**Kick-off memo: five-finger robotic hand**

A national agency is equipping public robotics laboratories and technical colleges through a four-year framework tender. It wants an electric right hand that fits the arms those sites already own and handles ordinary tools, bottles and boxes. We plan for 300 hands a year. The tender caps the price, so the build cost should stay near $5,000 a hand.

What the hand must do:

- Sixteen joints, each driven and controlled on its own, shared among four fingers and a thumb.
- Press with 10 N at each finger pad and 6.5 N at the thumb pad.
- Carry 20 kg in the curled fingers, with the hand upright, hanging or level.
- Keep its grip when the arm's stop button cuts the supply. A dropped load is the buyer's main safety concern.
- Close the fingers from flat to fist within 1 s, unloaded.
- Feel contact at all five tips, and know its joint angles at switch-on without a homing move.

Limits:

- At most 230 mm from wrist face to longest fingertip, and 170 mm wide with the thumb spread.
- At most 1 kg, because the hand uses up the arm's own payload.
- 24 V supply, 48 W continuous, CAN FD control.
- Dry indoor rooms. No washdown.

The arm adapter is fixed. It has a 36 mm spigot just under 6 mm high, with four cone seats at 90° spacing, 3.6 mm above its shoulder, and a 4 mm locating pin 12.5 mm off the axis. Supply and data arrive on the axis through one M8 four-pole plug.

Colleges will break fingers. A technician must be able to change one with hand tools and no soldering.

Processes and suppliers are open. Please come back with a layout, the drive sizing and an honest list of what still needs testing.

**Design reasoning**

**What the loads ask of the joints**

The finger pad's working point lies 88 mm from the knuckle axis, so 10 N asks for 0.88 N·m there. The 20 kg is 196 N, or 49 N a finger. Halfway along a 48 mm first link this makes 49 × 0.024 = 1.18 N·m, and it must stay held with the supply cut. At the wrist, 196 N at the middle knuckle, 114.5 mm up, makes 22 N·m.

**Sixteen joints, all inside the hand**

| Question | Option | Result at the brief's limits |
|---|---|---|
| Where the motors sit | Behind the wrist, pulling tendons | A 209 mm hand leaves 21 mm; the smallest gearmotor alone is 24 mm long |
| | **In palm and links** | Fits |
| Third joint of each finger | A second bend near the tip | Splits the 46 mm end link in two; a drive needs 31 mm behind its axis |
| | **Sideways spread at the knuckle** | Its drive lies in the palm |
| Holding without power | Planetary gears only | Back-drives when the supply is cut |
| | Lead screw and 6 mm crank | Motor 24 + stroke 9 + nut 6 = 39 mm; 37 mm is free between the hinge barrels |
| | **Worm** | Locks by calculation, and gives the same torque over the whole range |

Each finger gets spread, base and middle joints; the thumb gets swing, rotation, base and tip. The base motors hang from the knuckles into the palm. The spread drives lie in a second layer behind them.

**One worm head, used sixteen times**

The cost aim decides this. One case, worm and wheel serve every joint, so 4,800 sets a year share tooling and set-ups. Only the gearmotor, the output shaft and its bearings vary.

The worm has one start, module 0.4 and a 4.2 mm pitch diameter; the wheel has 20 teeth. The lead angle is 5.44°. Flank friction alone would need a coefficient of about 0.09 to lock, which grease might not give. The worm's thrust face also rubs, at a mean radius of 1.6 mm, and brings the need down to about 0.053 in the gripping direction.

The wheel is throated, so its teeth wrap round the worm and touch along lines. At 0.65 N·m the normal force is 173 N, and one tooth sees √(173 × 113,000 / (π × 2.7 × 1.39)) = 1.29 GPa. Carburised 16MnCr5 lasts at about 1.5 GPa. Bronze would see about 1 GPa, roughly twice what it bears, so both gears are steel.

Under the 20 kg the worm's thrust is 1.18 / 0.004 = 295 N. Two M1.4 screws of 0.98 mm² each hold the gearhead against it, at 150 MPa.

**Torque, axis by axis**

| Axis | Need, N·m | Rated / peak, N·m |
|---|---|---|
| Finger spread | 49 N × 36 mm × sin 10° = 0.31 | 0.42 / 0.55 |
| Finger base | 10 N × 88 mm = 0.88 | 0.65 / 1.1 |
| Finger middle | 10 N × 40 mm = 0.40 | 0.42 / 0.55 |
| Thumb swing | 6.5 N × 110 mm at most = 0.72 | 0.52 / 0.9 |
| Thumb rotation | 6.5 N sideways × 66 mm = 0.43 | 0.52 / 0.9 |
| Thumb base | 6.5 N × 95 mm = 0.62 | 0.65 / 1.1 |
| Thumb tip | 6.5 N × 42 mm = 0.27 | 0.42 / 0.55 |

Finger base and thumb swing press on their peak rating for a short time; then the worm holds without current. The base drive runs free at 25,000 / 1,120 = 22.3 rpm, or 134°/s, so 125°/s is usable unloaded.

The finger bases and the thumb's rotation and base turn in bronze bushes, because they stand still under high load. The other ten joints have 4 × 8 × 2 mm ball bearings.

**A frame that takes the wrist moment**

The palm frame has a 3.3 mm comb for the spread drives and a 2.5 mm web behind. A spine 8.1 mm deep joins the cross rib to both legs, which stand on the wrist collar. Each knuckle is held on both sides: by the spread shaft behind, and by a bush in the palm cover in front. Two posts between the knuckles tie cover and comb together.

**Materials and processes for 300 hands**

Die-casting tools would be spread over only 300 to 1,200 parts a year, so the metal links are milled. The first link and the tip of each digit are therefore a housing open on one side plus a cover.

| Pieces | Material | Process |
|---|---|---|
| Palm frame, knuckle carriers, proximal housings and covers, thumb yoke, fork, foot, cheeks | 7075-T6 | Milled, anodised; yoke journal turned |
| Palm cover, back shell, fingertips and covers, thumb housings, tip and covers, bearing block, swing mount, lead clips | 6061-T6 | Milled, anodised |
| Wrist collar | 6061-T6 | Turned, anodised |
| Worm case | Stainless 304, so the angle sensor reads through it | Milled |
| Case lids, hinge caps | Stainless 303 | Turned |
| Output and stub shafts | Stainless 420 | Turned, hardened, ground |
| Worm | 16MnCr5 | Turned, carburised, ground |
| Worm wheel | 16MnCr5 | Turned, teeth milled, carburised |
| Worm cups, all bushes | Phosphor bronze | Turned |
| Grip pads | Silicone | Pressed in two-part moulds |
| Back inset, light guide | Acrylic | Laser cut |
| Boards | FR4 | Reflow soldered |

7075 goes into the frame, the knuckles, the fingers' first links and the thumb's yoke and bracket, where thin sections carry the higher torques. The main bought parts are three types of coreless gearmotor, bearings, magnets, film force sensors, the M8 socket and screws.

**Three wires across a joint**

Each drive carries its own small board, so it needs only 12 V, ground and one data wire. The fingers' touch leads also cross the middle hinges. The main board converts 24 V to 12 V and fuses each of fifteen feeds; the thumb's two links share one. Hall sensors in each motor count the joint angle, the count is stored when the supply fails, and a ring magnet on each output checks it.

**Building it, and changing a finger**

The throated wheel can't pass the worm sideways. It goes into the case first, and the worm is screwed into mesh after it. Drives are soldered and run in on the bench before housings close round them; a finger's base drive already sits in its knuckle by then.

To change a finger, the technician takes the hand off the arm, removes the back shell, palm pad and palm cover, pulls one plug, frees its wires from their tie or tape and loosens one set screw. A front bush bonded to suit its own knuckle might have to be bonded again for a new finger. So the bushes are bonded before the fingers go on, with master knuckles on the spread shafts, and every knuckle is made to the masters' gauge. The model's assembly order doesn't show this yet.

**Check against the brief**

- Sixteen driven joints, CAN FD, arm adapter (36 × 6 mm socket, cone screws at 3.6 mm, pin at 12.5 mm) and M8 plug: met. How the four cone screws bear the wrist's 22 N·m, or 24 N·m with the longer palm, has to be worked out.
- Length 209 mm: met without the brakes; with them about 209 + 15 = 224 mm, open until their length is known. Mass 888 g: met only without the brakes, the wider wheels and the longer palm and first links, which have 1,000 − 888 = 112 g left to share; open until they are weighed. Width 154 mm with the thumb spread, and about 166 mm with the little finger spread as well: met.
- 10 N and 6.5 N: met by calculation as short presses, at an estimated drive efficiency of 22% that needs a bench test; they exceed the continuous ratings of the finger base and the thumb swing. The 10 N also brings the teeth to 1.29 × √(0.88 / 0.65) = 1.5 GPa, right at their lasting limit and locally over it, and to 1.54 GPa with the longer first links, so the number of presses they last must be calculated, and tooth wear needs a life test.
- 20 kg: to be tested. The locked finger bases hold its 1.18 N·m, but can't close against it with their 1.1 N·m peak. Their teeth then see 1.29 × √(1.18 / 0.65) = 1.7 GPa, over the lasting limit. But they stand still under it, and for up to 100,000 loads carburised teeth bear about 1.6 × 1.5 = 2.4 GPa; the test must show that they don't dent. A strap against the end link, 46 mm out on the longer links, makes 2.25 N·m and 2.4 GPa, right at that limit: the wheel must become wider. The frame's notches are estimated at 330 MPa, or 359 MPa with the longer palm, against a yield of 503 MPa. Upright isn't shown: the load then pulls toward the wrist, and the end links, curled by 192°, lean only 12° from the vertical under it. Their hold has to be calculated before release.
- Grip kept without power: missed. By calculation the worms lock, which is still to be tested under vibration. But greased worms alone aren't enough where a heavy load can fall, so the finger bases and middle joints need a motor brake that a spring closes when the supply fails; its type, mass, current and price have to be worked out. Only 0.5 mm is free behind the ring finger's base motor and under 7 mm behind the middle ones, so a brake 10 mm long makes the palm about 10 mm longer and the first links 5 mm. The finger base then needs 10 N × 93 mm = 0.93 N·m of its 1.1 peak, and under the 20 kg it holds 49 × 0.0265 = 1.30 N·m, with 1.29 × √(1.30 / 0.65) = 1.8 GPa on its teeth. The thumb has no room for brakes. Its pinch lifts at most 2 × 6.5 = 13 N, even with a pad friction of 1, and its worms must pass the vibration test alone. If they slip, the thumb must grow to take brakes too.
- Fist in 1 s: the slowest joint takes 100 / 125 = 0.80 s at full speed; starting and stopping are to be tested.
- 48 W continuous: to be tested. Five digits pressing take 3.3 A × 12 V = 40 W before converter loss; short moves at the converter's 4 A limit would take 48 W before that loss and go over. So the controller must cap the input at 48 / 24 = 2 A, which slows loaded moves; the model still allows 3.1 A peaks. While all five digits press, 48 − 40 = 8 W is left for the converter's loss and for holding the brakes open.
- Contact sensing: a film sensor lies in each of the five tips; its lightest touch is to be tested.
- Angles at switch-on: met, as no joint turns over 100° and its ring magnet reads a full turn.
- Tools, bottles and boxes: not shown; grasp trials are needed.
- Finger change: no soldering, met. Hand tools alone are enough only if the new knuckle fits the old bush; to be tested. The master knuckles and their gauge are there for this.
- Cost: not costed; the $5,000 stays open until parts and brakes are quoted. The shared worm head, bought gearmotors and absence of casting dies serve it. Milling the wheel's teeth works against it; a dedicated worm hob would cut the same shape. Eight brakes work against it too.

Known trade-offs: the joints are unsealed, which dry rooms allow. With the thumb swung far in, its bracket meets the palm's rim before full rotation, so the controller bars those poses. The shafts of the thumb's rotation and base are bonded in and need heat to remove. The buyer has to be asked whether the thumb must change like a finger; if so, its shafts need screws and its wires a plug of their own.

The model that follows still lacks the brakes, the length for them and the wider wheels. No hand may be released without the brakes.

design.py (build123d, millimetres) builds the pieces and their assembly, and ends with product, the parts list, where each made piece names the folder of its shop programs. Its other words: bodies: what moves as one, the first standing still; joins: how the copies of a body hold; joints: a tree, each at 0 in the pose drawn; couples: gears, screws, belts and cables; order: each copy with the way it comes from, and how far; show: about six seconds of the product at work; stands: false if it is held, hung or bolted down; mounted: what a wall, door or bench holds; part_of: the larger machine; carries: the load of its use; yearly: how many are made in a year; spec: the ratings, loads, sizes and flows of such a product; drives: what moves each axis; tools: tool points with their payload; harnesses: wires and cables with their ends, holds and runs, cut to length. Part 1 of 3:

FILE: design.py
"""Five-finger right hand with sixteen worm-driven joints, 24 V, CAN FD."""
import math
from functools import cache

from build123d import *


# ---------------------------------------------------------------- axes
FINGERS = {"index": (31.5, 106), "middle": (10.5, 114.5), "ring": (-10.5, 106), "little": (-31.5, 92)}  # x, z of each base axis
FINGER_Y = -14
PROXIMAL = 48  # base axis to middle axis
SPREAD_DROP = 12  # the spread axis lies this far under the base axis
SPREAD_Y = 8  # middle plane of the spread modules
SPREAD_SIDE = {"index": -1, "middle": 1, "ring": 1, "little": 1}  # the side on which each spread worm lies
SPREAD_LEAN = {"index": 0, "middle": 12, "ring": 0, "little": 0}  # one motor leans to clear its neighbour
THUMB_X, THUMB_Y, THUMB_Z = 29.5, -9, 37.5  # middle of the rotation module
SWING_BACK = 3.2  # the swing axis runs this far behind the rotation axis
SWING_X = -15.7
THUMB_BASE = (48.2, 43)  # x, z of the thumb's base axis
THUMB_PROXIMAL = 53
THUMB_RISE, THUMB_TIP_RISE = 63.5, 55  # degrees above x
THUMB_TIP_LEAN = 4  # the tip's motor leans toward the nail

# ---------------------------------------------------------------- worm module: output along x, worm behind it along z, motor toward -z
MODULE, TEETH, PRESSURE, BACKLASH = 0.4, 20, 20, 0.03  # one start, right hand, lead angle 5.44 degrees; it locks itself with its thrust faces
LEAD = math.pi * MODULE
CENTRES = 6.12  # the two pitch radii and a shift of 0.05 modules
WORM_PITCH_D, WORM_TIP_D, WORM_ROOT_D = 4.2, 5, 3.2
WORM_THREAD, WORM_NECK_D, WORM_END = (-2.1, 3), 3.1, 4.49  # the shim under the bush is chosen to leave 0.02 of end play
WORM_BORE, WORM_BORE_FLAT, WORM_BORE_END, WORM_PILOT_D, WORM_PILOT_END = 2.1, 0.83, -1.6, 1.65, -0.2  # it floats on the gearhead's D shaft
PLAIN_MOUTH, PLAIN_FLOOR, PLAIN_BACK, JOURNAL_PLAY = 3.3, 4.5, 5, 0.03  # a bronze cup and a bronze bush take the worm's thrust and side load
CUP_BORE, CUP_SEAT_D, BUSH_BORE, BUSH_HOLE_D = 3.1, 4, 4.2, 2.1  # the grip's thrust goes to the bush: 25 MPa for 10 N at a fingertip
SHIM = (3, 5.45, 0.2)  # bore, outside, middle thickness
WHEEL_HALF, WHEEL_BORE = 1.5, (4.83, 4.23)  # bore and its flats, with room for the retaining compound
WHEEL_HUB = (5.8, 0.4)  # one on each side: for the shaft's shoulder, and to keep the magnet off the steel teeth
WHEEL_END = WHEEL_HALF + WHEEL_HUB[1]  # the hub faces are ground in grades, 0.02 apart, and a wheel is chosen whose throat centres on its worm
WHEEL_D, WHEEL_PITCH_R, TIP_CLEARANCE = 9, MODULE * TEETH / 2, 0.25 * MODULE
THROAT_R, THROAT_ROOT_R = WORM_ROOT_D / 2 + TIP_CLEARANCE, WORM_TIP_D / 2 + TIP_CLEARANCE  # the wheel's tips and roots curve round the worm's axis
ENTRY_RELIEF = 0.01  # the foot of each flank stands back, so that the worm's crest takes up the load gently
BARREL_R, CASE_HALF, CASE_BACK, CASE_FOOT, CASE_TOE = 5.6, 5.5, 10.2, -7, -2.3
BARREL_EDGE, BARREL_ARC = 0.3, 140  # bevel of the barrel's rims, and its angle from the top round the front
GAP_HALF = 5.7  # the lands that a case is screwed by, and the cheeks that close on them
FORK_HALF, FORK_LEAD_IN = GAP_HALF + 0.03, 0.4  # the one-piece forks that a case slides into
CASE_SCREWS = [(8, -2), (8, 2)]
CASE_KEY, KEY_TOP, KEY_PLAY, KEY_SEAT = (2.9, 4.9, CASE_FOOT, -5.2), 6.7, 0.04, (0.6, 0.8, 6.8)  # y and z limits; its seat's overrun, corner and floor
WHEEL_ROOM_D, WORM_ROOM_D, LID_D, LIP_D = 9.2, 5.4, 9.6, 6
WORM_ROOM_END = 3  # it stops short of the notches for the motor's screws, so that the case is closed
SHAFT_BEARING, YOKE_BEARING = (4, 8, 2), (20, 25, 4)  # MR84, ET2520: bore, outside, width
SHAFT_BUSH_BORE = 4.02  # bronze bushes of the MR84's size bear the joints that carry the payload
SEAT_D, SEAT_HALF, SEAT_FLATS, SHOULDER = 4.8, 3.1, 4.2, 3.08  # the shaft's shoulders stay clear when the lid is pressed home
SOCKET_FLATS, FLAT_PLAY = 3, 0.04  # every shaft end is ground after hardening, this much under its socket
SHAFT_D, SHAFT_HALF, SHAFT_FLATS, SHAFT_THREAD = 4, 7.7, SOCKET_FLATS - FLAT_PLAY, 3.2  # journals ground h5
STUB_TAIL, STUB_END, STUB_NOSE = 5, 9.2, (2.7, 0.4)  # a shaft that drives by one end has a square right through its hub: 125 MPa on the flats at 0.9 N m
SQUARE = (SOCKET_FLATS, SOCKET_FLATS, 0.2)
GRUB, GRUB_AT, GRUB_SEAT_D = (2, 5), 1.8, 1.5  # its set screw takes up the play: size, place behind the hub's face, mouth of its cone's seat
GRUB_POINT = 0.375  # length of a set screw's cone, in diameters
GRUB_TOP = (SHAFT_FLATS - GRUB_SEAT_D) / 2 + (0.5 - GRUB_POINT) * GRUB[0] + GRUB[1]
SLIP, LID_PRESS, DOWEL_PRESS = 0.03, 0.016, 0.01  # play of a slip or bonded fit, and interferences
MAGNET = (8, 1)  # 0.35 clear of the worm's crest
NOSE_D, NOSE_LENGTH, NOSE_BORED = 5.5, 1.8, 4  # one H7 bore centres the bush and the gearhead's plain nose
MOTOR_HOLES, MOTOR_THREAD = [(4, 0), (-4, 0)], 2.5  # the gearhead's face has two M1.4 holes on an 8 mm circle
MOTOR_SCREW, MOTOR_SCREW_HEAD, MOTOR_SCREW_SEAT, MOTOR_SCREW_ROOM, CLOSE_14 = (1.4, 12), (2.6, 1.4), 3.3, 3, 1.5  # from the case's top
MOTOR_SCREWS = [(x, CENTRES + y) for x, y in MOTOR_HOLES]
MOTOR_SHAFT_D, MOTOR_SHAFT_FLAT, MOTOR_SHAFT_END = 2, 0.8, -1.7
MOTORS = {"Small": (10, 22, 2), "Strong": (13, 27, 3), "Slow": (10, 22, 2)}  # diameter, gearhead and can, rear cap
REAR_CAP_D = 7.5
BOARD_GROOVE = (-1.3, 0.9, -5.7)  # y from, y to, floor
BOARD_W, BOARD_END, BOARD_T = 10, -25.7, 0.8
HEAD_PADS, TAIL_PADS, MOTOR_PADS, PAD_PITCH = (-2.3, -11.4), (2.3, -24.4), (-2.4, -23), 1.15  # rows of wire pads

# ---------------------------------------------------------------- hinges and screws
LOBE_R, NOTCH_R, LOBE_HALF = 5.6, 5.8, 7.8
WALL_FRONT, WALL_TOP, CHEEK_FOOT = 5, 4.4, 4.6  # the seam behind a hinge
SOCKET, SOCKET_RELIEF = (SOCKET_FLATS, 4.04, 0.8), 1.35  # takes a shaft end; its corners are run on to here, past the edges of the flats
CAP_D, CAP_HEIGHT, CAP_FLOOR = 10.8, 1.5, 0.4
HEAD_ROOM_D, SUNK_HEAD, CLEAR_16, CLEAR_2, CLEAR_3 = 3.4, 4.5, 1.8, 2.2, 3.4
CLOSE_16 = 1.7  # ISO 273 fine
SHORT_SEAT, LONG_SEAT, CROSS_SEAT = 6.45, 7.45, 6.7  # where screw heads bear, from a link's middle plane
CLIP_FRONT, CLIP_TOP, CLIP_FOOT, CLIP_GROOVE = -7.7, -0.8, -3.3, (1.6, -7)

# ---------------------------------------------------------------- fingers: hinge along x, back toward +y, length along z
# Outlines are corners (a, b) or (a, b, radius).
# Rows are z, half width, front, back, front corner, back corner's depth and width.
FINGER_HALF, FINGER_FRONT, FINGER_BACK, FRONT_R, BACK_R = 7.7, -6.8, 12.7, 6, 3
BACK_WALL, FRONT_WALL = 11.3, -3.1
LOBE_BLEND = [(3.45, CHEEK_FOOT, 0.8), (4.5, 3.15), (0, 2)]
PAD_T = 1
PROXIMAL_SIDE = [(-5.2, 2), (-6.9, 6), (-6.9, 39.4), (0.6, 42.4), (WALL_FRONT, 46), (WALL_FRONT, PROXIMAL + WALL_TOP), (12.3, PROXIMAL + WALL_TOP), (12.3, 41.7), (13, 41),
                 (13, 10.6), (12.3, 9.9), (12.3, CHEEK_FOOT), *LOBE_BLEND]
PROXIMAL_ROOM = [(-9, -8), (-9, 6), (FRONT_WALL, 6, 1), (FRONT_WALL, 35.5, 2), (-5, 39), (-5, 60), (BACK_WALL, 60), (BACK_WALL, -8)]
PROXIMAL_PAD = [(-9, 14), (2.6, 14, 1.6), (2.6, 41.4, 1.6), (-4, 38.6, 4), (-9, 38.6)]
PAD_TAB = (2.8, 14.8)  # the metal's tab in the foot of the pad: half width, top
PROXIMAL_VENT = ((5.2, 15.5), (5.2, 38), 1.6)
PROXIMAL_WINDOWS = [[(-0.6, 6.9, 0.9), (5.2, 6.9, 0.9), (3.4, 13.6, 0.9)], [(5, 13, 0.8), (8.6, 5.4, 0.8), (9.2, 13, 0.8)]]
PROXIMAL_HOLE = (8.8, 24)
KNURL_END, KNURL_LANDS = 1.4, 18  # y at which a pad's grooves end; breaks in a full turn
TIP_ROWS = [(1, 7.7, -6.8, 12.7, 3.5, 3, 3), (8, 7.7, -6.8, 12.7, 3.5, 3, 3), (14, 7.7, -7, 12.2, 5.5, 3.5, 3.5), (23, 7.7, -9.5, 9.6, 6.5, 5, 5), (33, 7.7, -12.3, 4.5, 7, 5.5, 5.5),
            (39, 7.2, -12.7, 0.6, 7, 5, 6), (43, 5.6, -11.7, -2.5, 5.3, 3.6, 5), (45.3, 3.2, -9.9, -4.9, 2.9, 1.9, 3), (46.1, 0.8, -8.1, -6.8, 0.6, 0.5, 0.7)]
TIP_SIDE = [(-5.2, 2), (-6.9, 7.5), (-20, 7.5), (-20, 50), (12.9, 50), (12.9, CHEEK_FOOT, 2), *LOBE_BLEND]
TIP_ROOM = [(-9, -8), (-9, 7.6), (-5.2, 7.6, 0.5), (-5.2, 15), (-9, 17), (-9, 23.4), (-1, 23.4, 2), (6.8, 16, 3), (6.8, 8, 2), (9.5, 4.6), (9.5, -8)]
TIP_PAD = [(-20, 14), (-1.5, 14, 4), (1.2, 20, 5), (-1.5, 32, 30), (-7.1, 48), (-20, 48)]
TIP_CORE = [(-7.2, 23.4), (-8.6, 43, 0.5), (2, 43), (2, 23.4)]  # carries the touch sensor inside the pad
TIP_LEAD_ROOM = [(-7.7, 23.6), (-5.2, 15.5), (-5.2, 13), (3, 13), (3, 23.6)]
TIP_SCREWS = [(9.3, 8.6), (4.6, 23)]
CORE_HALF = 4.4
DIMPLE = (0.9, 0.08, 1.9)  # ball, depth, pitch
SENSOR, THUMB_SENSOR = (8, 19, 0.3), (8, 11, 0.3)  # each covers its core up to the end

# ---------------------------------------------------------------- thumb links, in the same sense as the fingers
THUMB_HALF = 9
THUMB_ROWS = [(-8, 9, -10.3, 13.9, 5, 4, 4), (-3, 9, -10.3, 14.9, 5, 4, 4), (9, 9, -10.1, 16.8, 6, 5, 5), (18, 9, -8.8, 17.6, 6, 5, 5), (31, 9, -6.3, 17.8, 6, 5, 5),
              (38, 9, -5.5, 17.6, 5.5, 5, 5), (45, 9, -7, 17.2, 5, 5, 5), (54, 9, -7.2, 16.5, 5, 5, 5)]
THUMB_SIDE = [(-11, 9.6), (-6.7, 5.2), (0, 0), (3, -3), (3, -6.4), (7.5, -6.2, 4), (10, -4.8, 4), (19, -3.2), (19, 52.6), (11.2, 45, 5), (6, 45.4, 3), (4.4, 50.5), (-3, 50.5), (-8, 43.5), (-11, 43.5)]
THUMB_ROOM = [(-13, -10), (-13, 10.4), (-7.2, 10.4), (-4.2, 25, 5), (-2.6, 34, 5), (-2.9, 40, 5), (-5.2, 45), (-5.2, 47), (-8, 47), (-8, 62), (14.8, 62), (14.8, 30, 5), (13, 24, 5), (13, -10)]
THUMB_MOTOR_BED = (6.8, (CENTRES, 21.4), (7.6, 29.2))  # hollow in each side wall: its floor from the link's middle plane, middle, size
THUMB_PAD = [(-13, 11.4), (-1, 10.6, 6), (5, 16, 7), (5, 33, 4.5), (-13, 36.2)]
THUMB_VENTS = [((7.2, 9.6), (7.6, 16)), ((7.7, 19.3), (7.9, 25.6)), ((11.4, 12), (11.9, 22)), ((11.9, 25.4), (11.9, 35))]
THUMB_SCREW, THUMB_PIN_HOLES = (14.9, 20.5), [(14.2, 23.8), (15, 17.2), (4.2, 41.7)]
THUMB_REAR_HOLES = {CLEAR_16: (2.3, 8), 1.25: THUMB_SCREW}
THUMB_TIP_ROWS = [(-9, 9, -6, 16.8, 5, 5, 5), (0, 9, -6, 16.7, 5, 5, 5), (6, 9, -5.5, 16.6, 5, 5, 5), (11, 9, -3.3, 16.4, 5, 5, 5), (18, 9, -1.5, 16.1, 5.5, 5, 5), (26, 8.8, -1.2, 15.7, 6.5, 5, 5),
                  (35, 8.5, -1.4, 15.2, 7, 5, 5.5), (42, 7.6, -0.2, 15, 7, 5, 6), (46, 5.9, 2.2, 14.5, 5.7, 4.5, 5), (48.6, 3.6, 5.3, 12.9, 3.5, 3, 3.3), (49.7, 0.9, 8.7, 10.5, 0.8, 0.8, 0.8)]
THUMB_TIP_SIDE = [(-8, 7), (-3.5, 4.6), (0, 0), (5, -1.6), (7.3, -6.35, 2.8), (12.1, -6, 4.8), (19, 3.2), (19, 55), (-8, 55)]
THUMB_TIP_ROOM = [(-10, -12), (-10, 7.4), (-3.6, 7.4), (-0.9, 14, 5), (0.1, 17.5), (0.1, 33.6), (13.8, 33.6, 1.6), (11.9, 7, 3), (11.9, 5.5, 1), (14.6, 3, 2), (14.6, -12)]
THUMB_TIP_PAD = [(-8, 16), (1.8, 18.8, 7), (6.6, 28.7, 20), (9.1, 40.5, 20), (11.8, 52), (-8, 52)]
THUMB_TIP_CORE = [(1.2, 33.6), (3.7, 44.8, 0.5), (6.5, 46.3, 2), (13, 46.3), (13, 33.6)]
THUMB_TIP_VENTS = [((5.5, 8.6), (5.4, 19.4)), ((9.5, 8.4), (9.1, 25.8))]
THUMB_TIP_SCREW, NAIL_SCREW, NAIL_SEAT, NAIL_HEAD_D, NAIL_RIM = (13.9, 8.8), (11.9, 42.5), 6.25, 3, 0.3
NAIL_RELIEF_D = 2.2  # the tapped hole's mouth clears the screw's cone
VENT_W = 1.7

# ---------------------------------------------------------------- thumb base: x, z in the hand's frame
BRACKET_HALF, BRACKET_CHEEK = 9.2, 1.9
FORK_TOP, FORK_SEAT, FOOT_SOLE = THUMB_Z + LOBE_HALF, THUMB_Z - GAP_HALF, 27.3
FORK_BLOCK = [(35.5, FORK_SEAT), (43.8, FORK_SEAT), (43.8, 37.6), (40.5, 41), (35.5, 41)]
FORK_WEB = 37.6
SLEEVES, SLEEVE_LENGTH, SLEEVE_PLAY = {"Leg": (2, 3), "Fork": (1.5, 2)}, 2.3, 0.05  # line the eyes that hold the thumb's leads: bore, outside
FORK_LUG, FORK_EYE = (31.7, 33.7, 3, 2.8), (SLEEVES["Fork"][1] + SLEEVE_PLAY, FORK_TOP + 1.1)  # x from, to, half width, height; its eye and z
CHEEK_OUTLINE = [(35.5, 28.3), (46, 28.3), (46, 30.8), (44.8, 33, 3), (45.6, 37.4, 2), (48.2, 38.5), (48.2, 48.4), (42.5, 48.5, 5), (35.5, 50, 0.8)]
CHEEK_SCREW, CHEEK_DOWEL, DOWEL = (41.3, 36.4), (41.3, 29.8), (1.5, 5)
FOOT_SCREWS = [(38, -5.5), (38, 5.5)]
GUARD = (12.2, 14.4, 5, -50)  # curved guard behind the base hinge: radii, half width, end angle
YOKE_BEARING_X, YOKE_FLANGE_D, YOKE_TAIL_D, YOKE_WALL = 11, 21.5, 19.6, 3.8
YOKE_BOSS = (10, 1.3)  # the swing case's key passes round it
YOKE_NOTCH = (3.3, -6)  # way to the set screw: half width, floor
BLOCK_X, BLOCK_T, BLOCK_APRON, BLOCK_FRONT, BLOCK_HALF, BLOCK_SCREW = 9.5, 5.5, 9.8, -19.3, 17.3, 15
MOUNT_T, MOUNT_HALF, MOUNT_SCREW = 4.5, 6.8, 3.5

# ---------------------------------------------------------------- palm
WRIST_R, COLLAR_H, COLLAR_TOP, SPIGOT_D, SPIGOT_LEAD_IN = 21.5, 6.5, 11, 38.4, 0.7
COVER_FOOT_Z = COLLAR_H + 0.1  # the palm cover stands on its lug, clear of the collar's shoulder
ADAPTER_SOCKET, COLLAR_SCREW_Z = (36, 6), 3.6  # takes the arm adapter's 36 mm spigot
ADAPTER_PIN, ADAPTER_PIN_D = (0, 12.5), 4  # H7 hole for the adapter's locating pin, as on ISO 9409-1-25-4-M4
PALM_ROWS = [(z, half, -WRIST_R, WRIST_R, *corners) for z, half, *corners in [
    (5, 21.4, 21.5, 21.5, 21.5), (9.5, 22.4, 21.1, 21.1, 22), (13, 25, 20.5, 21, 24), (18, 29.6, 19.5, 20.5, 27), (23.5, 33.7, 18, 20, 28.5), (29, 36.9, 16.5, 20, 28.5),
    (39, 40.8, 14, 19, 27), (50, 43.2, 11.5, 18, 23), (60, 44.1, 9.5, 16, 19), (78, 44.2, 7.5, 14, 16), (98, 43.6, 7.5, 13, 15), (121, 42, 7.5, 13, 15)]]
PALM_PAD_T, PALM_WALL, RIM, PAD_FOOT, PAD_EDGE = 0.8, 1.9, 2.3, 12.6, -2.2
PAD_GAP = 0.5  # the recess is wider than the pad by the fillet that a ball mill leaves
PALM_OUTLINE = [(-52, COVER_FOOT_Z), (52, COVER_FOOT_Z), (52, 22.4), (26.5, 22.4, 6), (9.5, 31, 13), (9.5, 53.6, 14.5), (52, 59.4), (52, 91.4), (25.5, 95.3, 10), (17.5, 104.7, 7),
                (2.5, 104.7, 7), (-4.5, 97, 7), (-16.5, 95.5, 7), (-24, 82.2, 5), (-52, 80.5)]
PALM_NOTCH = [(-17.5, 84), (-11.5, 75.8, 3), (-4, 84)]  # dip in the rim beside the little finger: y, z
RIB_PITCH, RIB_GROOVE = 1.5, (0.6, 0.2)
RIB_FIELD = [(-7, 16, 3), (7, 16, 3), (20, 30, 20), (33, 56, 30), (34.5, 103), (-34.5, 103), (-33, 56, 30), (-20, 30, 20)]
TAB_FRONT, TAB_BACK = -20.5, -18.5
BUSH, BUSH_SEAT_D, TRUNNION = (3, 4.5, 1.8), 4.8, (2.96, 1.85)  # each bush finds its trunnion's line while its epoxy cures
BUSH_Y = -20.15
WIRE_GROOVE = (4.6, 11.1)
CARRIER_FRONT, CARRIER_FOOT, CARRIER_STEP, CARRIER_NECK, HUB_R = -4.2, -16.2, -4.2, -6.8, 3.6
CARRIER_HEEL = -10  # the side walls keep their full depth down to here, past the key slots
HUB_BACK, HUB_TOP, GRUB_WAY = SPREAD_Y - GAP_HALF - FINGER_Y, CARRIER_STEP + HUB_R, (2.1, 4.5)  # the set screw goes down the hub's leg
CROWN = [(47, 88), (43, 102), (39.5, 107.6), (31, 112), (18, 115.7), (3, 117), (-10, 115.6), (-24, 111.3), (-34, 105), (-40, 99), (-43.5, 92), (-47, 80)]
CROWN_INSIDE = [(47, 84), (42, 98), (37.5, 103.2), (30, 106.6), (18, 110.3), (3, 111.5), (-10, 110), (-23, 105.8), (-32, 100), (-38, 93.5), (-42, 86), (-47, 72)]
CROWN_FRONT = 3
SCOOP_ROWS, SCOOP_CAMBER = [(22, 8), (42, 15.3), (62, 18.8), (82, 19.8), (102, 19.6), (122, 18.4)], 4.8  # the lower field round the arch: z, y in the middle
ARCH_TOP = [(27, 15), (26.5, 45), (25.6, 68), (23, 84), (13, 92.4), (0, 94.6)]
ARCH_FOOT = [(38.5, 15), (35.5, 45), (37, 70), (35, 93), (19, 107), (0, 110)]
INSET, INSET_Z, INSET_PLAY, INSET_BEVEL = (14, 49, 1), 54.3, 0.3, 0.5
LIGHT_ARC, LIGHT = [(-28, 106.2), (3, 114.2), (30, 109.5)], (2, 2)
LAMP, LAMP_SPAN, LAMP_ROOM = (1, 3), (0.05, 0.95), 3.2  # a side-view LED strip behind the frosted guide shines forward through it all along the arc
LAMP_LEAD = 0.92  # where its leads leave, along the arc
FRAME_FRONT, FRAME_FACE, WEB_FRONT, WEB_BACK, POST_TOP = -1, SPREAD_Y - GAP_HALF, 6, 8.5, 10.5
FRAME_COMB = [(-33, 42, 2), (-27.1, 42, 1), (-27.1, 55, 3), (25.6, 55), (25.6, 79, 3), (29.8, 85, 2), (29.8, 90.1, 1), (26.2, 90.1, 2), (26.2, 98.4, 1), (22, 98.4, 2), (21, 105.4, 1), (15.9, 105.4, 1),
              (15.3, 98.4, 2), (-5.2, 98.4, 1), (-5.2, 90.1, 2), (-10, 90.1, 2), (-19, 84.4, 2), (-26.2, 84.4, 1), (-26.2, 76.1, 2), (-30, 76.1, 1), (-32, 71, 2)]
FRAME_WEB = [(-17, COLLAR_TOP), (-5.8, COLLAR_TOP), (-5.8, 23.5, 3), (5.8, 23.5, 3), (5.8, COLLAR_TOP), (17, COLLAR_TOP), (17, 19, 3), (25.6, 31, 3), (25.6, 60.4), (-19.8, 60.4),
             (-19.8, 46, 3), (-26.7, 46), (-26.7, 31, 2), (-17, 27, 3)]
FRAME_RIB, FRAME_LEG = (55, 60.4), 19
SPINE_FRONT = 0.4  # a deep spine between swing case and yoke joins the cross rib to both legs
FRAME_SPINE = [(-16.5, 18), (9.2, 18), (9.2, 27, 2), (-9.3, 27, 3.2), (-9.3, 55, 2.5), (-6, 55), (-6, 56), (-19.8, 56), (-19.8, 55), (-16.5, 55, 2.5)]
LEG_EYE, LEG_EYE_D = (-18.6, 16.6), (SLEEVES["Leg"][1] + SLEEVE_PLAY, 5)  # takes the thumb's harness: x, z; bore and outside
FRAME_WINDOWS = [((-15, 71), (8, 16)), ((18.5, 72), (8, 18))]  # cable ways
FRAME_TIES, TIE_SPAN = [(21, 51.2, 50), (5.4, 51.2, 40), (-4.5, 51.2, -18)], 5.6  # x, z and slant of each tie's bridge
FRAME_SCREWS = [(s * x, y) for s in (1, -1) for x, y in ((8.6, 5.4), (14.2, 2.1))]
FRAME_SCREW_SEAT, FRAME_HEAD_D = 9.1, 5.8  # the heads lie under the floor of the adapter's socket
COVER_LUG, LUG_SCREWS = (8.5, 18, -9), [(5, -14), (-5, -14)]  # the palm cover is bolted down on the collar: its lug's half width, top and back
LUG_ROOT, SPIGOT_ROOM = 2.2, SPIGOT_D + 0.5  # fillet between lug and wall, cut back under the lug for the spigot
NECK_SCREWS, NECK_SCREW_Z, NECK_SEAT, NECK_HEAD_D = (45, 135), 9, 20.4, 4.4  # the back shell's screws in the collar: degrees from x, height, radius of their seats
NECK_BAND = (SPIGOT_D + 0.04, 10.5, 0.6)  # the shell lies on the collar's spigot: bore, top, and the slope on which it runs out
COVER_POSTS, COVER_SIDE_POST, POST_D, POST_RIB = [(6.5, 57.7), (22.5, 57.9)], (-30.2, 45.4), 5, -16.3
KNUCKLE_POSTS, KNUCKLE_POST_D, KNUCKLE_SCREW, KNUCKLE_HEAD_D = [(0, 94), (21, 94)], 4.2, 22, 3.8  # tie cover and comb together between the knuckles
TAB_RIB = [(-6, 90.4), (27, 90.4), (27, 97.6), (22, 97.6, 3), (17, 101), (4, 101), (-1, 97.6, 3), (-6, 97.6)]
SHELL_POSTS, BOARD_POSTS = [(0, 57.7), (0, 33.6)], [(-15, 33.6), (22, 33.6)]
MAIN_OUTLINE = [(-16, 16.5, 1), (17, 16.5, 1), (29.4, 35, 1), (29.4, 43, 1), (-29.4, 43, 1), (-29.4, 35, 1), (-27.5, 30.4, 1), (-16, 30.4, 1)]
MAIN_T = 1.2
# The sockets along the board's top edge: x, and the joints that each feeds.
PLUGS = {"J2": (14.7, ["index base", "index bend"]), "J3": (4.9, ["middle base", "middle bend"]), "J4": (-4.9, ["ring base", "ring bend"]), "J5": (-14.7, ["little base", "little bend"]),
         "J8": (24.5, ["middle spread", "index spread"]), "J9": (-24.5, ["little spread", "ring spread"])}
THUMB_FEEDS = ["thumb swing", "thumb rotation", "thumb links"]
HEAT_PAD, HEAT_PAD_AT = (4, 9, 2.5), (8, 21.5)  # leads the converter's heat into the frame; drawn free, and squeezed by the main board
THUMB_PLUG_Z, LAMP_PLUG, SUPPLY_PADS_Z = 23.5, (16.5, 27.2), 20.5


# ================================================================ sketch and loft helpers
def side(x):
    """Sketch plane across x; its axes are y and z, and it extrudes toward +x."""
    return Plane.YZ.offset(x)


def front(y):
    """Sketch plane across y; its axes are x and z, and it extrudes toward -y."""
    return Plane.XZ.offset(-y)


def level(z):
    return Plane.XY.offset(z)


def outline(corners):
    """A face through corners (a, b); a third number rounds that corner."""
    if sum(p[0] * q[1] - p[1] * q[0] for p, q in zip(corners, corners[1:] + corners[:1])) < 0:
        corners = corners[::-1]
    points, turns = [Vector(*c[:2]) for c in corners], []
    for k, (p, c) in enumerate(zip(points, corners)):
        if len(c) == 2:
            turns.append([p])
            continue
        a, b = (points[k - 1] - p).normalized(), (points[(k + 1) % len(points)] - p).normalized()
        half = math.acos(a.dot(b)) / 2
        run = c[2] / math.tan(half)
        turns.append([p + a * run, p + (a + b).normalized() * (c[2] / math.sin(half) - c[2]), p + b * run])
    edges = []
    for turn, following in zip(turns, turns[1:] + turns[:1]):
        if len(turn) == 3:
            edges.append(Edge.make_three_point_arc(*turn))
        edges.append(Edge.make_line(turn[-1], following[0]))
    return Face(Wire(edges))


def span(a0, a1, b0, b1, *radius):
    """A rectangle by its limits."""
    return outline([(a0, b0, *radius), (a1, b0, *radius), (a1, b1, *radius), (a0, b1, *radius)])


def slots(ends, width):
    with BuildSketch() as sketch:
        for a, b in ends:
            SlotCenterPoint((Vector(a) + Vector(b)) / 2, b, width)
    return sketch.sketch


def rounds(plane, centres, d, depth, mode=Mode.ADD):
    """Round bosses that stand on a plane."""
    with BuildSketch(plane) as sketch:
        with Locations(*centres):
            Circle(d / 2)
    extrude(sketch.sketch, amount=depth, mode=mode)


def bores(plane, centres, d, depth):
    """Flat-bottomed or through holes from a plane."""
    rounds(plane, centres, d, depth, Mode.SUBTRACT)


def countersinks(plane, centres, d, head):
    """90 degree seats under a plane."""
    for centre in centres:
        add(Solid.make_cone(head / 2, d / 2, (head - d) / 2, Plane(plane.from_local_coords(centre), z_dir=-plane.z_dir)), mode=Mode.SUBTRACT)


def turned(profile):
    """A solid of revolution about z from corners (radius, z)."""
    revolve(Plane.XZ * outline(profile), Axis.Z)


def section(z, half, y0, y1, nose, back_depth, back_width):
    """A link's outline at height z: four flats joined by quarter ellipses."""
    fit, pull = min(1, 0.985 * (y1 - y0) / (nose + back_depth)), 0.552
    corners = []
    for sx, y, wide, deep in ((1, y0, nose, nose), (1, y1, back_width, -back_depth), (-1, y1, back_width, -back_depth), (-1, y0, nose, nose)):
        tip = Vector(sx * half, y, z)
        a, b = tip - Vector(sx * min(wide, 0.985 * half), 0), tip + Vector(0, deep * fit)
        corners.append([a, a + (tip - a) * pull, b + (tip - b) * pull, b][::1 if sx * deep > 0 else -1])
    return Wire([edge for c, following in zip(corners, corners[1:] + corners[:1]) for edge in (Edge.make_bezier(*c), Edge.make_line(c[-1], following[0]))])


def even(rows, count=22):
    """Rows at even steps on curves that never overshoot the given ones."""
    steps = [math.hypot(b[0] - a[0], max(abs(v - u) for u, v in zip(a[1:4], b[1:4]))) for a, b in zip(rows, rows[1:])]
    rates = [[(v - u) / h for u, v in zip(a, b)] for a, b, h in zip(rows, rows[1:], steps)]
    slopes = [rates[0], *([2 * p * q / (p + q) if p * q > 0 else 0 for p, q in zip(a, b)] for a, b in zip(rates, rates[1:])), rates[-1]]
    out = []
    for i in range(count):
        s, k = i * sum(steps) / (count - 1), 0
        while k < len(steps) - 1 and s > steps[k]:
            s, k = s - steps[k], k + 1
        t, h = s / steps[k], steps[k]
        out.append([(1 + 2 * t) * (1 - t) ** 2 * a + t * (1 - t) ** 2 * h * p + t * t * (3 - 2 * t) * b + t * t * (t - 1) * h * q
                    for a, b, p, q in zip(rows[k], rows[k + 1], slopes[k], slopes[k + 1])])
    return out


def skin(rows, wall=0):
    """The smooth solid through rows, or what lies a wall's thickness inside it."""
    rows, wires = even(rows), []
    for k, (z, half, y0, y1, *corners) in enumerate(rows):
        a, b = rows[max(k - 1, 0)], rows[min(k + 1, len(rows) - 1)]
        inset = [wall * math.hypot(1, (b[i] - a[i]) / (b[0] - a[0])) for i in (1, 2, 3)]
        wires.append(section(z, half - inset[0], y0 + inset[1], y1 - inset[2], *(c - wall for c in corners)))
    return Solid.make_loft(wires)


def shaft_socket():
    """The hole for a shaft end with two flats."""
    flats, _, corner = SOCKET
    with BuildSketch() as sketch:
        RectangleRounded(*SOCKET)
        with GridLocations(flats - 2 * corner, 0, 2, 1):
            SlotCenterToCenter(2 * SOCKET_RELIEF, 2 * corner, rotation=90)
    return sketch.sketch


SHAFT_SOCKET = shaft_socket()


def driven_lobes(z=0):
    """The two round cheeks that a module's shaft ends drive."""
    for s in (1, -1):
        rounds(side(s * GAP_HALF), [(0, z)], 2 * LOBE_R, s * (LOBE_HALF - GAP_HALF))
    with BuildSketch(side(0)) as socket:
        with Locations((0, z)):
            add(SHAFT_SOCKET)
    extrude(socket.sketch, amount=THUMB_HALF, both=True, mode=Mode.SUBTRACT)


def screw_seats(centres, seat, sides=(1, -1), d=CLOSE_16):
    """Counterbored holes for M1.6 screws through the side walls."""
    for s in sides:
        bores(side(s * GAP_HALF), centres, d, s * 6)
        bores(side(s * seat), centres, HEAD_ROOM_D, s * 6)


def key_seat(closed=False):
    """Room for a case's two keys, in its module's frame; unless closed, it runs out into the hinge's notch."""
    (y0, y1, z0, z1), (overrun, corner, floor) = CASE_KEY, KEY_SEAT
    return Solid.extrude(side(-floor) * span(y0, y1, z0 - overrun, z1 + overrun if closed else 0, corner), (2 * floor, 0, 0))


def key_slot():
    """The same seen from the side, for a cheek that the case slides into from above."""
    return span(*CASE_KEY[:2], CASE_KEY[2] - KEY_SEAT[0], 0, KEY_SEAT[1])


def square_socket(plane, at, wall):
    """The broached hole for a stub shaft's square."""
    with BuildSketch(plane) as socket:
        with Locations(at):
            RectangleRounded(*SQUARE)
    extrude(socket.sketch, amount=wall, mode=Mode.SUBTRACT)


def fork_lead_in(y0, y1):
    """Chamfers on the top of a fork's two cheeks."""
    x, z = FORK_HALF + FORK_LEAD_IN, WALL_TOP - FORK_LEAD_IN
    with BuildSketch(front(y1)) as mouth:
        add(outline([(-x, WALL_TOP), (-FORK_HALF, z), (FORK_HALF, z), (x, WALL_TOP)]))
    extrude(mouth.sketch, amount=y1 - y0, mode=Mode.SUBTRACT)


def parted(whole, s, cover):
    """A link parts at the inner face of its side wall on side s, into a housing and a cover."""
    with BuildPart() as piece:
        add(whole)
        with BuildSketch(side(s * GAP_HALF)):
            Rectangle(160, 160)
        extrude(amount=s * 10, mode=Mode.INTERSECT if cover else Mode.SUBTRACT)
    return piece.part


def leaned(points, angle):
    """Points (y, z) of a module that stands motor up and leans toward +y."""
    c, s = math.cos(math.radians(angle)), math.sin(math.radians(angle))
    return [(y * c + z * s, z * c - y * s) for y, z in points]


def sensor_place(core, size):
    """The touch sensor's place on the first face of a pad's core."""
    a, b = Vector(0, *core[0][:2]), Vector(0, *core[1][:2])
    along = (b - a).normalized()
    return Location(Plane(a + along * (size[1] / 2), (1, 0, 0), Vector(1, 0, 0).cross(along)))


# ================================================================ worm module, the same at all sixteen joints
def make_worm_case():
    bearing_end = SEAT_HALF + SHAFT_BEARING[2]
    with BuildPart() as case:
        with BuildSketch(side(0)) as profile:
            add(span(0, CASE_BACK + 1, -1, BARREL_R))
            Circle(CASE_BACK, mode=Mode.INTERSECT)
            Circle(BARREL_R)
            add(span(CASE_TOE, CASE_BACK, CASE_FOOT, 0))
            fillet(profile.vertices().sort_by_distance((CASE_TOE, -5, 0))[0], 2)
        extrude(amount=CASE_HALF, both=True)
        with BuildSketch(front(0)):  # the barrel's bevelled rims
            for s in (1, -1):
                add(outline([(s * (CASE_HALF + 0.1), BARREL_R - BARREL_EDGE - 0.1), (s * (CASE_HALF + 0.1), BARREL_R + 0.1), (s * (CASE_HALF - BARREL_EDGE - 0.1), BARREL_R + 0.1)]))
        revolve(axis=Axis.X, revolution_arc=BARREL_ARC, mode=Mode.SUBTRACT)
        with BuildSketch(side(0)):  # lands for the side walls
            add(slots([CASE_SCREWS], 3.2))
        extrude(amount=GAP_HALF, both=True)
        with BuildSketch(side(0)):  # keys that pass the joint's torque to the side walls
            add(span(CASE_KEY[0] + KEY_PLAY / 2, CASE_KEY[1] - KEY_PLAY / 2, *CASE_KEY[2:], 0.3))
        extrude(amount=KEY_TOP, both=True)
        bores(side(-CASE_HALF), [(0, 0)], LIP_D, 2 * CASE_HALF)
        bores(side(-bearing_end), [(0, 0)], SHAFT_BEARING[1] + SLIP, 2 * CASE_HALF)
        bores(side(-SEAT_HALF), [(0, 0)], WHEEL_ROOM_D, 2 * CASE_HALF)
        bores(side(SEAT_HALF), [(0, 0)], LID_D, CASE_HALF)
        for d, z in ((NOSE_D, CASE_FOOT + NOSE_BORED), (WORM_ROOM_D, WORM_ROOM_END), (CUP_SEAT_D, PLAIN_BACK)):
            bores(level(CASE_FOOT), [(0, CENTRES)], d, z - CASE_FOOT)
        with BuildSketch(side(0)):
            add(span(*BOARD_GROOVE[:2], CASE_FOOT, BOARD_GROOVE[2]))
        extrude(amount=CASE_HALF, both=True, mode=Mode.SUBTRACT)
        bores(side(-GAP_HALF), CASE_SCREWS, 1.6, 2 * GAP_HALF)
        with BuildSketch(level(MOTOR_SCREW_SEAT)):  # notches for the heads of the motor's screws
            add(slots([((x, y), (2 * x, y)) for x, y in MOTOR_SCREWS], MOTOR_SCREW_ROOM))
        extrude(amount=BARREL_R, mode=Mode.SUBTRACT)
        bores(level(CASE_FOOT), MOTOR_SCREWS, CLOSE_14, MOTOR_SCREW_SEAT - CASE_FOOT)
    return case.part


def make_case_lid():
    r, seat, height = (LID_D + LID_PRESS) / 2, (SHAFT_BEARING[1] + SLIP) / 2, CASE_HALF - SEAT_HALF
    with BuildPart() as lid:
        turned([(seat + 0.15, 0), (r - 0.15, 0), (r, 0.3), (r, height), (LIP_D / 2, height), (LIP_D / 2, SHAFT_BEARING[2]), (seat, SHAFT_BEARING[2]), (seat, 0.15)])
    return lid.part


def make_output_shaft():
    r, seat = SHAFT_D / 2, SEAT_D / 2
    half = [(seat, SHOULDER), (r, SHOULDER), (r, SHAFT_HALF - 0.3), (r - 0.3, SHAFT_HALF), (0, SHAFT_HALF)]
    with BuildPart() as shaft:
        turned([(a, -z) for a, z in half[::-1]] + half)
        with BuildSketch(front(0)):  # flats for the wheel and for both cheeks
            for s in (1, -1):
                add(span(s * SEAT_FLATS / 2, s * 3, -WHEEL_END, SEAT_HALF + 1))
                for end in (1, -1):
                    add(span(s * SHAFT_FLATS / 2, s * 3, end * GAP_HALF, end * 9))
        extrude(amount=3, both=True, mode=Mode.SUBTRACT)
        for end in (1, -1):
            bores(level(end * SHAFT_HALF), [(0, 0)], 1.6, -end * (SHAFT_THREAD + 0.6))
    return shaft.part


def make_stub_shaft():
    """Drives by its square end; the wheel goes on over the tail, up to the end of its flats."""
    r, seat = SHAFT_D / 2, SEAT_D / 2
    with BuildPart() as shaft:
        turned([(0, -STUB_TAIL), (r - 0.1, -STUB_TAIL), (r, 0.1 - STUB_TAIL), (r, -SHOULDER), (seat, -SHOULDER), (seat, SHOULDER), (r, SHOULDER),
                (r, STUB_END - STUB_NOSE[1]), (STUB_NOSE[0] / 2, STUB_END), (0, STUB_END)])
        with BuildSketch(front(0)):  # flats for the wheel
            for s in (1, -1):
                add(span(s * SEAT_FLATS / 2, s * 3, -SEAT_HALF, WHEEL_END))
        extrude(amount=3, both=True, mode=Mode.SUBTRACT)
        with BuildSketch(level(GAP_HALF)):
            Circle(SHAFT_D)
            Rectangle(SHAFT_FLATS, SHAFT_FLATS, mode=Mode.SUBTRACT)
        extrude(amount=STUB_END, mode=Mode.SUBTRACT)
        countersinks(Plane((0, SHAFT_FLATS / 2, GAP_HALF + GRUB_AT), z_dir=(0, 1, 0)), [(0, 0)], 0, GRUB_SEAT_D)
    return shaft.part


def ring(bore, outside, height):
    with BuildPart() as piece:
        rounds(Plane.XY, [(0, 0)], outside, height)
        bores(Plane.XY, [(0, 0)], bore, height)
    return piece.part


def bush_profile(bore, outside, length, lead_in):
    """Corners of a plain bush, with a lead-in inside and out at its top."""
    return [(bore / 2, 0), (outside / 2, 0), (outside / 2, length - 0.3), (outside / 2 - 0.15, length), (bore / 2 + lead_in, length), (bore / 2, length - lead_in)]


SHAFT_BUSH, PIVOT_BUSH = bush_profile(SHAFT_BUSH_BORE, *SHAFT_BEARING[1:], 0.15), bush_profile(*BUSH, 0.3)


def make_shaft_bush():
    with BuildPart() as bush:
        turned(SHAFT_BUSH)
    return bush.part


def make_worm_shim():
    return ring(*SHIM)

def wheel_gap(z):
    """Section at z of the gap that the worm's thread rolls out, next to the tooth on +x."""
    rise, taper = LEAD / math.tau, math.tan(math.radians(PRESSURE))
    crest, floor = (math.sqrt(r**2 - z**2) for r in (WORM_TIP_D / 2, THROAT_ROOT_R))

    def rolled(depth, s):
        """Where the thread's flank s, or its middle, touches the wheel at a depth from the worm's axis."""
        r, x = math.hypot(depth, z), CENTRES - depth
        half = (LEAD + BACKLASH - worm_gap(2 * r)) / 2 + (ENTRY_RELIEF if depth >= crest else 0)
        along = LEAD / 2 + rise * math.atan2(z, depth) - s * half
        y = (x - WHEEL_PITCH_R) / (s * taper * depth / r - rise * z / r**2) if s else 0
        return Vector(x, y, z).rotate(Axis.Z, math.degrees((along - y) / WHEEL_PITCH_R))

    steps = [k / 3 for k in range(4)]
    near, far = ([rolled(crest + t * (THROAT_R - crest), s) for t in steps] for s in (1, -1))
    return Face(Wire([Edge.make_spline(near, parameters=steps), Edge.make_line(near[-1], far[-1]), Edge.make_spline(far[::-1], parameters=steps),
                      Edge.make_three_point_arc(far[0], rolled(floor, 0), near[0])]))


def make_worm_wheel():
    # The wheel is throated: its teeth wrap round the worm, so that the flanks meet in lines across the face
    with BuildPart() as gap:
        loft([wheel_gap((WHEEL_HALF + 0.1) * k / 3) for k in range(-3, 4)])
    with BuildPart() as wheel:
        rounds(level(-WHEEL_HALF), [(0, 0)], WHEEL_D, 2 * WHEEL_HALF)
        rounds(level(-WHEEL_END), [(0, 0)], WHEEL_HUB[0], 2 * WHEEL_END)
        Torus(CENTRES, THROAT_R, mode=Mode.SUBTRACT)
        with PolarLocations(0, TEETH):
            add(gap.part, mode=Mode.SUBTRACT)
        with BuildSketch():
            Circle(WHEEL_BORE[0] / 2)
            Rectangle(WHEEL_BORE[1], SEAT_D + 1, mode=Mode.INTERSECT)
        extrude(amount=SEAT_HALF, both=True, mode=Mode.SUBTRACT)
    return wheel.part


def worm_gap(d):
    """Width of the worm's groove at a diameter."""
    return LEAD / 2 + (d - WORM_PITCH_D) * math.tan(math.radians(PRESSURE))


def worm_end(bore, s, stock=0):
    """A journal of the worm's blank, from its thrust face inward."""
    r, end = (bore - JOURNAL_PLAY) / 2 + stock, WORM_END + stock
    return [(r - 0.1, s * end), (r, s * (end - 0.1)), (r, WORM_THREAD[1] if s > 0 else -PLAIN_MOUTH)]


def make_worm():
    with BuildPart() as groove:
        with BuildLine():
            Helix(LEAD, LEAD, WORM_PITCH_D / 2)
        with BuildSketch(Plane.XZ):
            add(outline([(d / 2, s * worm_gap(d) / 2) for d, s in ((WORM_ROOT_D, -1), (WORM_TIP_D + 0.2, -1), (WORM_TIP_D + 0.2, 1), (WORM_ROOT_D, 1))]))
        sweep(is_frenet=True)
    (start, end), tip, neck = WORM_THREAD, WORM_TIP_D / 2, WORM_NECK_D / 2
    with BuildPart() as worm:
        turned([(0, WORM_END), *worm_end(CUP_BORE, 1), (tip, end - 0.5), (tip, start), (neck, start), (neck, -PLAIN_MOUTH), (0, -PLAIN_MOUTH)])
        for k in range(-3, 3):
            add(Pos(0, 0, k * LEAD) * groove.part, mode=Mode.SUBTRACT)
        turned([(0, -WORM_END), *worm_end(BUSH_BORE, -1), (0, -PLAIN_MOUTH)])
        with BuildSketch(level(-WORM_END)):
            Circle(WORM_BORE / 2)
            add(span(WORM_BORE_FLAT, 2, -2, 2), mode=Mode.SUBTRACT)
        extrude(amount=WORM_END + WORM_BORE_END, mode=Mode.SUBTRACT)
        bores(level(-WORM_END), [(0, 0)], WORM_PILOT_D, WORM_END + WORM_PILOT_END)
    return worm.part


def plain_bearing(seat, bore, hole):
    """It stands on its back; the worm's end runs on its floor."""
    outside, floor, mouth = (seat - SLIP) / 2, PLAIN_BACK - PLAIN_FLOOR, PLAIN_BACK - PLAIN_MOUTH
    with BuildPart() as bearing:
        turned([(hole / 2, 0), (outside, 0), (outside, mouth), (bore / 2, mouth), (bore / 2, floor), (hole / 2, floor)])
    return bearing.part


def make_worm_cup():
    return plain_bearing(CUP_SEAT_D, CUP_BORE, 0)


def make_worm_bush():
    return plain_bearing(NOSE_D, BUSH_BORE, BUSH_HOLE_D)


def make_gearmotor(size):
    """Coreless brushless motor with its planetary gearhead; the shoulder stands on z = 0."""
    d, length, cap = MOTORS[size]
    r, joint = d / 2, -0.45 * length
    with BuildPart() as motor:
        turned([(0, -length - cap), (REAR_CAP_D / 2, -length - cap), (REAR_CAP_D / 2, -length), (r - 0.4, -length), (r, 0.4 - length), (r, joint - 0.2), (r - 0.2, joint), (r, joint + 0.2),
                (r, -0.1), (r - 0.1, 0), (NOSE_D / 2, 0), (NOSE_D / 2, NOSE_LENGTH - 0.3), (NOSE_D / 2 - 0.3, NOSE_LENGTH), (0, NOSE_LENGTH)])
        bores(level(NOSE_LENGTH), [(0, 0)], 3.04, -6)
        bores(Plane.XY, MOTOR_HOLES, MOTOR_SCREW[0], -MOTOR_THREAD)
    return motor.part


def make_gearmotor_shaft():
    r, collar, end = MOTOR_SHAFT_D / 2, NOSE_LENGTH - 0.1, MOTOR_SHAFT_END - CASE_FOOT
    with BuildPart() as shaft:
        turned([(0, NOSE_LENGTH - 6), (1.5, NOSE_LENGTH - 6), (1.5, collar), (r, collar), (r, end - 0.3), (r - 0.2, end), (0, end)])
        with BuildSketch(level(NOSE_LENGTH)):
            add(span(MOTOR_SHAFT_FLAT, 2, -2, 2))
        extrude(amount=end, mode=Mode.SUBTRACT)
    return shaft.part


def make_bearing_ring(sizes, inner):
    bore, outside, width = sizes
    race = bore + (outside - bore) / 3
    return ring(bore, race, width) if inner else ring(race + 0.04, outside, width)


def make_ring_magnet():
    return ring(SEAT_D + 0.05, *MAGNET)


def make_joint_board():
    with BuildPart() as board:
        with BuildSketch():
            add(span(-BOARD_W / 2, BOARD_W / 2, BOARD_END, BOARD_GROOVE[2]))
        extrude(amount=BOARD_T)
    return board.part


CAP_FACE = [(HEAD_ROOM_D / 2, CAP_HEIGHT), (3, CAP_HEIGHT), (3.3, 1.25), (CAP_D / 2, 0.8, 0.6), (CAP_D / 2, 0)]


def make_hinge_cap():
    with BuildPart() as cap:
        turned(CAP_FACE + [(CLEAR_16 / 2, 0), (CLEAR_16 / 2, CAP_FLOOR), (HEAD_ROOM_D / 2, CAP_FLOOR)])
    return cap.part


def make_lead_clip():
    """Saddle that keeps a lead on the middle of a barrel."""
    with BuildPart() as clip:
        with BuildSketch(front(-4)):
            add(outline([(-3.4, CLIP_FOOT), (3.4, CLIP_FOOT), (2.4, CLIP_TOP), (-2.4, CLIP_TOP)]))
        extrude(amount=-4 - CLIP_FRONT)
        bores(side(-CASE_HALF), [(0, 0)], 2 * BARREL_R + 0.1, 2 * CASE_HALF)
        with BuildSketch():
            add(span(-CLIP_GROOVE[0] / 2, CLIP_GROOVE[0] / 2, CLIP_GROOVE[1], 0))
        extrude(amount=-5, mode=Mode.SUBTRACT)
    return clip.part


# ================================================================ fingers
def finger_section(wall=0):
    x, y0, y1 = FINGER_HALF - wall, FINGER_FRONT + wall, FINGER_BACK - wall
    return outline([(-x, y0, FRONT_R - wall), (x, y0, FRONT_R - wall), (x, y1, BACK_R - wall), (-x, y1, BACK_R - wall)])


def make_knuckle_carrier():
    """Holds a base module, and swings with it on the spread shaft behind and a trunnion in front."""
    pivot, grub = (0, -SPREAD_DROP), [(0, HUB_BACK - GRUB_AT)]
    with BuildPart() as carrier:
        with BuildSketch(side(0)):
            add(outline([(CARRIER_FRONT, CARRIER_FOOT), (5, CARRIER_FOOT, 3), (FINGER_BACK, CARRIER_HEEL, 3), (FINGER_BACK, WALL_TOP, 1),
                         (WALL_FRONT, WALL_TOP), (WALL_FRONT, -2), (0.6, -5.6), (CARRIER_FRONT, -7.4)]))
            Circle(NOTCH_R, mode=Mode.SUBTRACT)
            add(key_slot(), mode=Mode.SUBTRACT)
        extrude(amount=FINGER_HALF, both=True)
        with BuildSketch(level(CARRIER_STEP)):  # room for the case
            add(span(-FORK_HALF, FORK_HALF, -6, CASE_BACK + 0.25))
        extrude(amount=12, mode=Mode.SUBTRACT)
        fork_lead_in(0, CASE_BACK - 0.5)
        bores(level(CARRIER_STEP), [WIRE_GROOVE], 1.6, 12)  # the wires clip into it one by one
        for z, half in ((CARRIER_STEP, FORK_HALF), (CARRIER_NECK, 6.7)):  # room for the case's foot, then for motor and board
            with BuildSketch(level(z)):
                add(span(-half, half, CARRIER_FRONT + 1.3, 20, 2.1))
            extrude(amount=-15, mode=Mode.SUBTRACT)
        with BuildSketch(front(HUB_BACK)):
            add(slots([(pivot, (0, CARRIER_STEP))], 2 * HUB_R))
        extrude(amount=HUB_BACK - FINGER_BACK)
        square_socket(front(HUB_BACK), pivot, HUB_BACK - FINGER_BACK)
        bores(level(-SPREAD_DROP), grub, GRUB[0], SPREAD_DROP)
        bores(level(HUB_TOP - GRUB_WAY[1]), grub, GRUB_WAY[0], SPREAD_DROP)
        rounds(front(CARRIER_FRONT), [pivot], *TRUNNION)
        screw_seats(CASE_SCREWS, SHORT_SEAT)
    return carrier.part


@cache
def proximal_pad_room():
    with BuildPart() as room:
        with BuildSketch(side(0)):
            add(outline(PROXIMAL_PAD))
        extrude(amount=12, both=True)
        with BuildSketch():
            add(finger_section(PAD_T))
        extrude(amount=PROXIMAL, mode=Mode.SUBTRACT)
        with BuildSketch(front(0)):
            add(span(-PAD_TAB[0], PAD_TAB[0], 0, PAD_TAB[1]))
        extrude(amount=12, mode=Mode.SUBTRACT)
    return room.part


@cache
def proximal_link():
    with BuildPart() as link:
        with BuildSketch():
            add(finger_section())
        extrude(amount=PROXIMAL + LOBE_R)
        with BuildSketch(side(0)):
            add(outline(PROXIMAL_SIDE))
            with Locations((0, PROXIMAL)):
                Circle(NOTCH_R, mode=Mode.SUBTRACT)
            add(slots([PROXIMAL_VENT[:2]], PROXIMAL_VENT[2]), mode=Mode.SUBTRACT)
            for window in PROXIMAL_WINDOWS:
                add(outline(window), mode=Mode.SUBTRACT)
        extrude(amount=10, both=True, mode=Mode.INTERSECT)
        with BuildSketch(side(0)):
            add(outline(PROXIMAL_ROOM))
        extrude(amount=GAP_HALF, both=True, mode=Mode.SUBTRACT)
        add(proximal_pad_room(), mode=Mode.SUBTRACT)
        driven_lobes()
        screw_seats([(y, PROXIMAL + z) for y, z in CASE_SCREWS], SHORT_SEAT)
        add(Pos(0, 0, PROXIMAL) * key_seat(), mode=Mode.SUBTRACT)
        bores(side(-GAP_HALF), [PROXIMAL_HOLE], CLEAR_16, -3)
    return link.part


def make_proximal_housing():
    return parted(proximal_link(), -1, cover=False)


def make_proximal_cover():
    return parted(proximal_link(), -1, cover=True)


@cache
def proximal_pad_skin():
    with BuildPart() as grooves:
        for k in range(15):  # rows of short grip grooves, staggered like a knurl
            with BuildSketch(level(15.2 + k * RIB_PITCH)):
                add(span(-10, 10, -10, KNURL_END))
                add(finger_section(RIB_GROOVE[1]), mode=Mode.SUBTRACT)
                with Locations((0, KNURL_END)), PolarLocations(FINGER_HALF, KNURL_LANDS, k % 2 * 180 / KNURL_LANDS):
                    Rectangle(3, RIB_GROOVE[0], mode=Mode.SUBTRACT)
            extrude(amount=RIB_GROOVE[0])
    with BuildPart() as ribbed:
        with BuildSketch():
            add(finger_section())
        extrude(amount=PROXIMAL)
        add(grooves.part, mode=Mode.SUBTRACT)
    return ribbed.part


def pad(outside, room):
    """A pad is what a link's skin shares with the recess cut for it."""
    with BuildPart() as piece:
        add(outside)
        add(room, mode=Mode.INTERSECT)
    return piece.part


def make_proximal_pad():
    return pad(proximal_pad_skin(), proximal_pad_room())


def tip_recess(region, core):
    with BuildPart() as room:
        with BuildSketch(side(0)):
            add(outline(region))
        extrude(amount=14, both=True)
        with BuildSketch(side(0)):
            add(outline(core))
        extrude(amount=CORE_HALF, both=True, mode=Mode.SUBTRACT)
    return room.part


def make_touch_sensor(size=SENSOR):
    with BuildPart() as sensor:
        with BuildSketch():
            RectangleRounded(*size[:2], 1)
        extrude(amount=size[2])
    return sensor.part


def make_thumb_sensor():
    return make_touch_sensor(THUMB_SENSOR)


def ribbed(rows, region, first, count):
    """A skin with fine grip grooves across it, inside a region seen from the side."""
    with BuildPart() as grooves:
        with BuildSketch(side(0)):
            for k in range(count):
                add(span(-30, 30, first + k * RIB_PITCH, first + k * RIB_PITCH + RIB_GROOVE[0]))
            add(Pos(-1.5, 0) * outline(region), mode=Mode.INTERSECT)
        extrude(amount=12, both=True)
        add(skin(rows, RIB_GROOVE[1]), mode=Mode.SUBTRACT)
    with BuildPart() as outside:
        add(skin(rows))
        add(grooves.part, mode=Mode.SUBTRACT)
    return outside.part


def dimpled(rows, low, high):
    """A skin with staggered grip dimples over its front, between two heights."""
    (ball, depth, pitch), outside, balls = DIMPLE, skin(rows), []
    rows = even(rows, round((rows[-1][0] - rows[0][0]) / (0.8 * pitch)))
    for k, (row, above) in enumerate(zip(rows, rows[1:])):
        if low < row[0] < high:
            edge, next_edge = (section(*r).edges()[0] for r in (row, above))
            for n in range(int(0.8 * edge.length / pitch)):
                t = (n + k % 2 / 2) * pitch / edge.length
                out = (edge % t).cross(next_edge @ t - edge @ t).normalized()
                x, y, z = edge @ t + out * (ball - depth)
                balls += [(s * x, y, z) for s in ((1, -1) if t else (0,))]
    with BuildPart() as textured:
        add(outside)
        with Locations(*balls):
            Sphere(ball, rotation=(0, 0, 90), mode=Mode.SUBTRACT)
    return textured.part


@cache
def fingertip_link():
    with BuildPart() as link:
        add(skin(TIP_ROWS))
        with BuildSketch(side(0)):
            add(outline(TIP_SIDE))
        extrude(amount=10, both=True, mode=Mode.INTERSECT)
        add(tip_recess(TIP_PAD, TIP_CORE), mode=Mode.SUBTRACT)
        with BuildSketch(side(0)):
            add(outline(TIP_ROOM))
        extrude(amount=GAP_HALF, both=True, mode=Mode.SUBTRACT)
        driven_lobes()
        screw_seats(TIP_SCREWS, SHORT_SEAT, [-1], CLEAR_16)
        bores(side(-GAP_HALF), TIP_SCREWS, 1.6, 4.6)
    return link.part


def make_fingertip():
    return parted(fingertip_link(), -1, cover=False)


def make_fingertip_cover():
    return parted(fingertip_link(), -1, cover=True)


@cache
def fingertip_pad_room():
    with BuildPart() as room:
        add(tip_recess(TIP_PAD, TIP_CORE))
        add(sensor_place(TIP_CORE, SENSOR) * make_touch_sensor(), mode=Mode.SUBTRACT)
        with BuildSketch(side(0)):
            add(outline(TIP_LEAD_ROOM))
        extrude(amount=CORE_HALF - 0.8, both=True, mode=Mode.SUBTRACT)
    return room.part


def fingertip_pad_skin():
    return dimpled(TIP_ROWS, 27, 43)


def make_fingertip_pad():
    return pad(fingertip_pad_skin(), fingertip_pad_room())
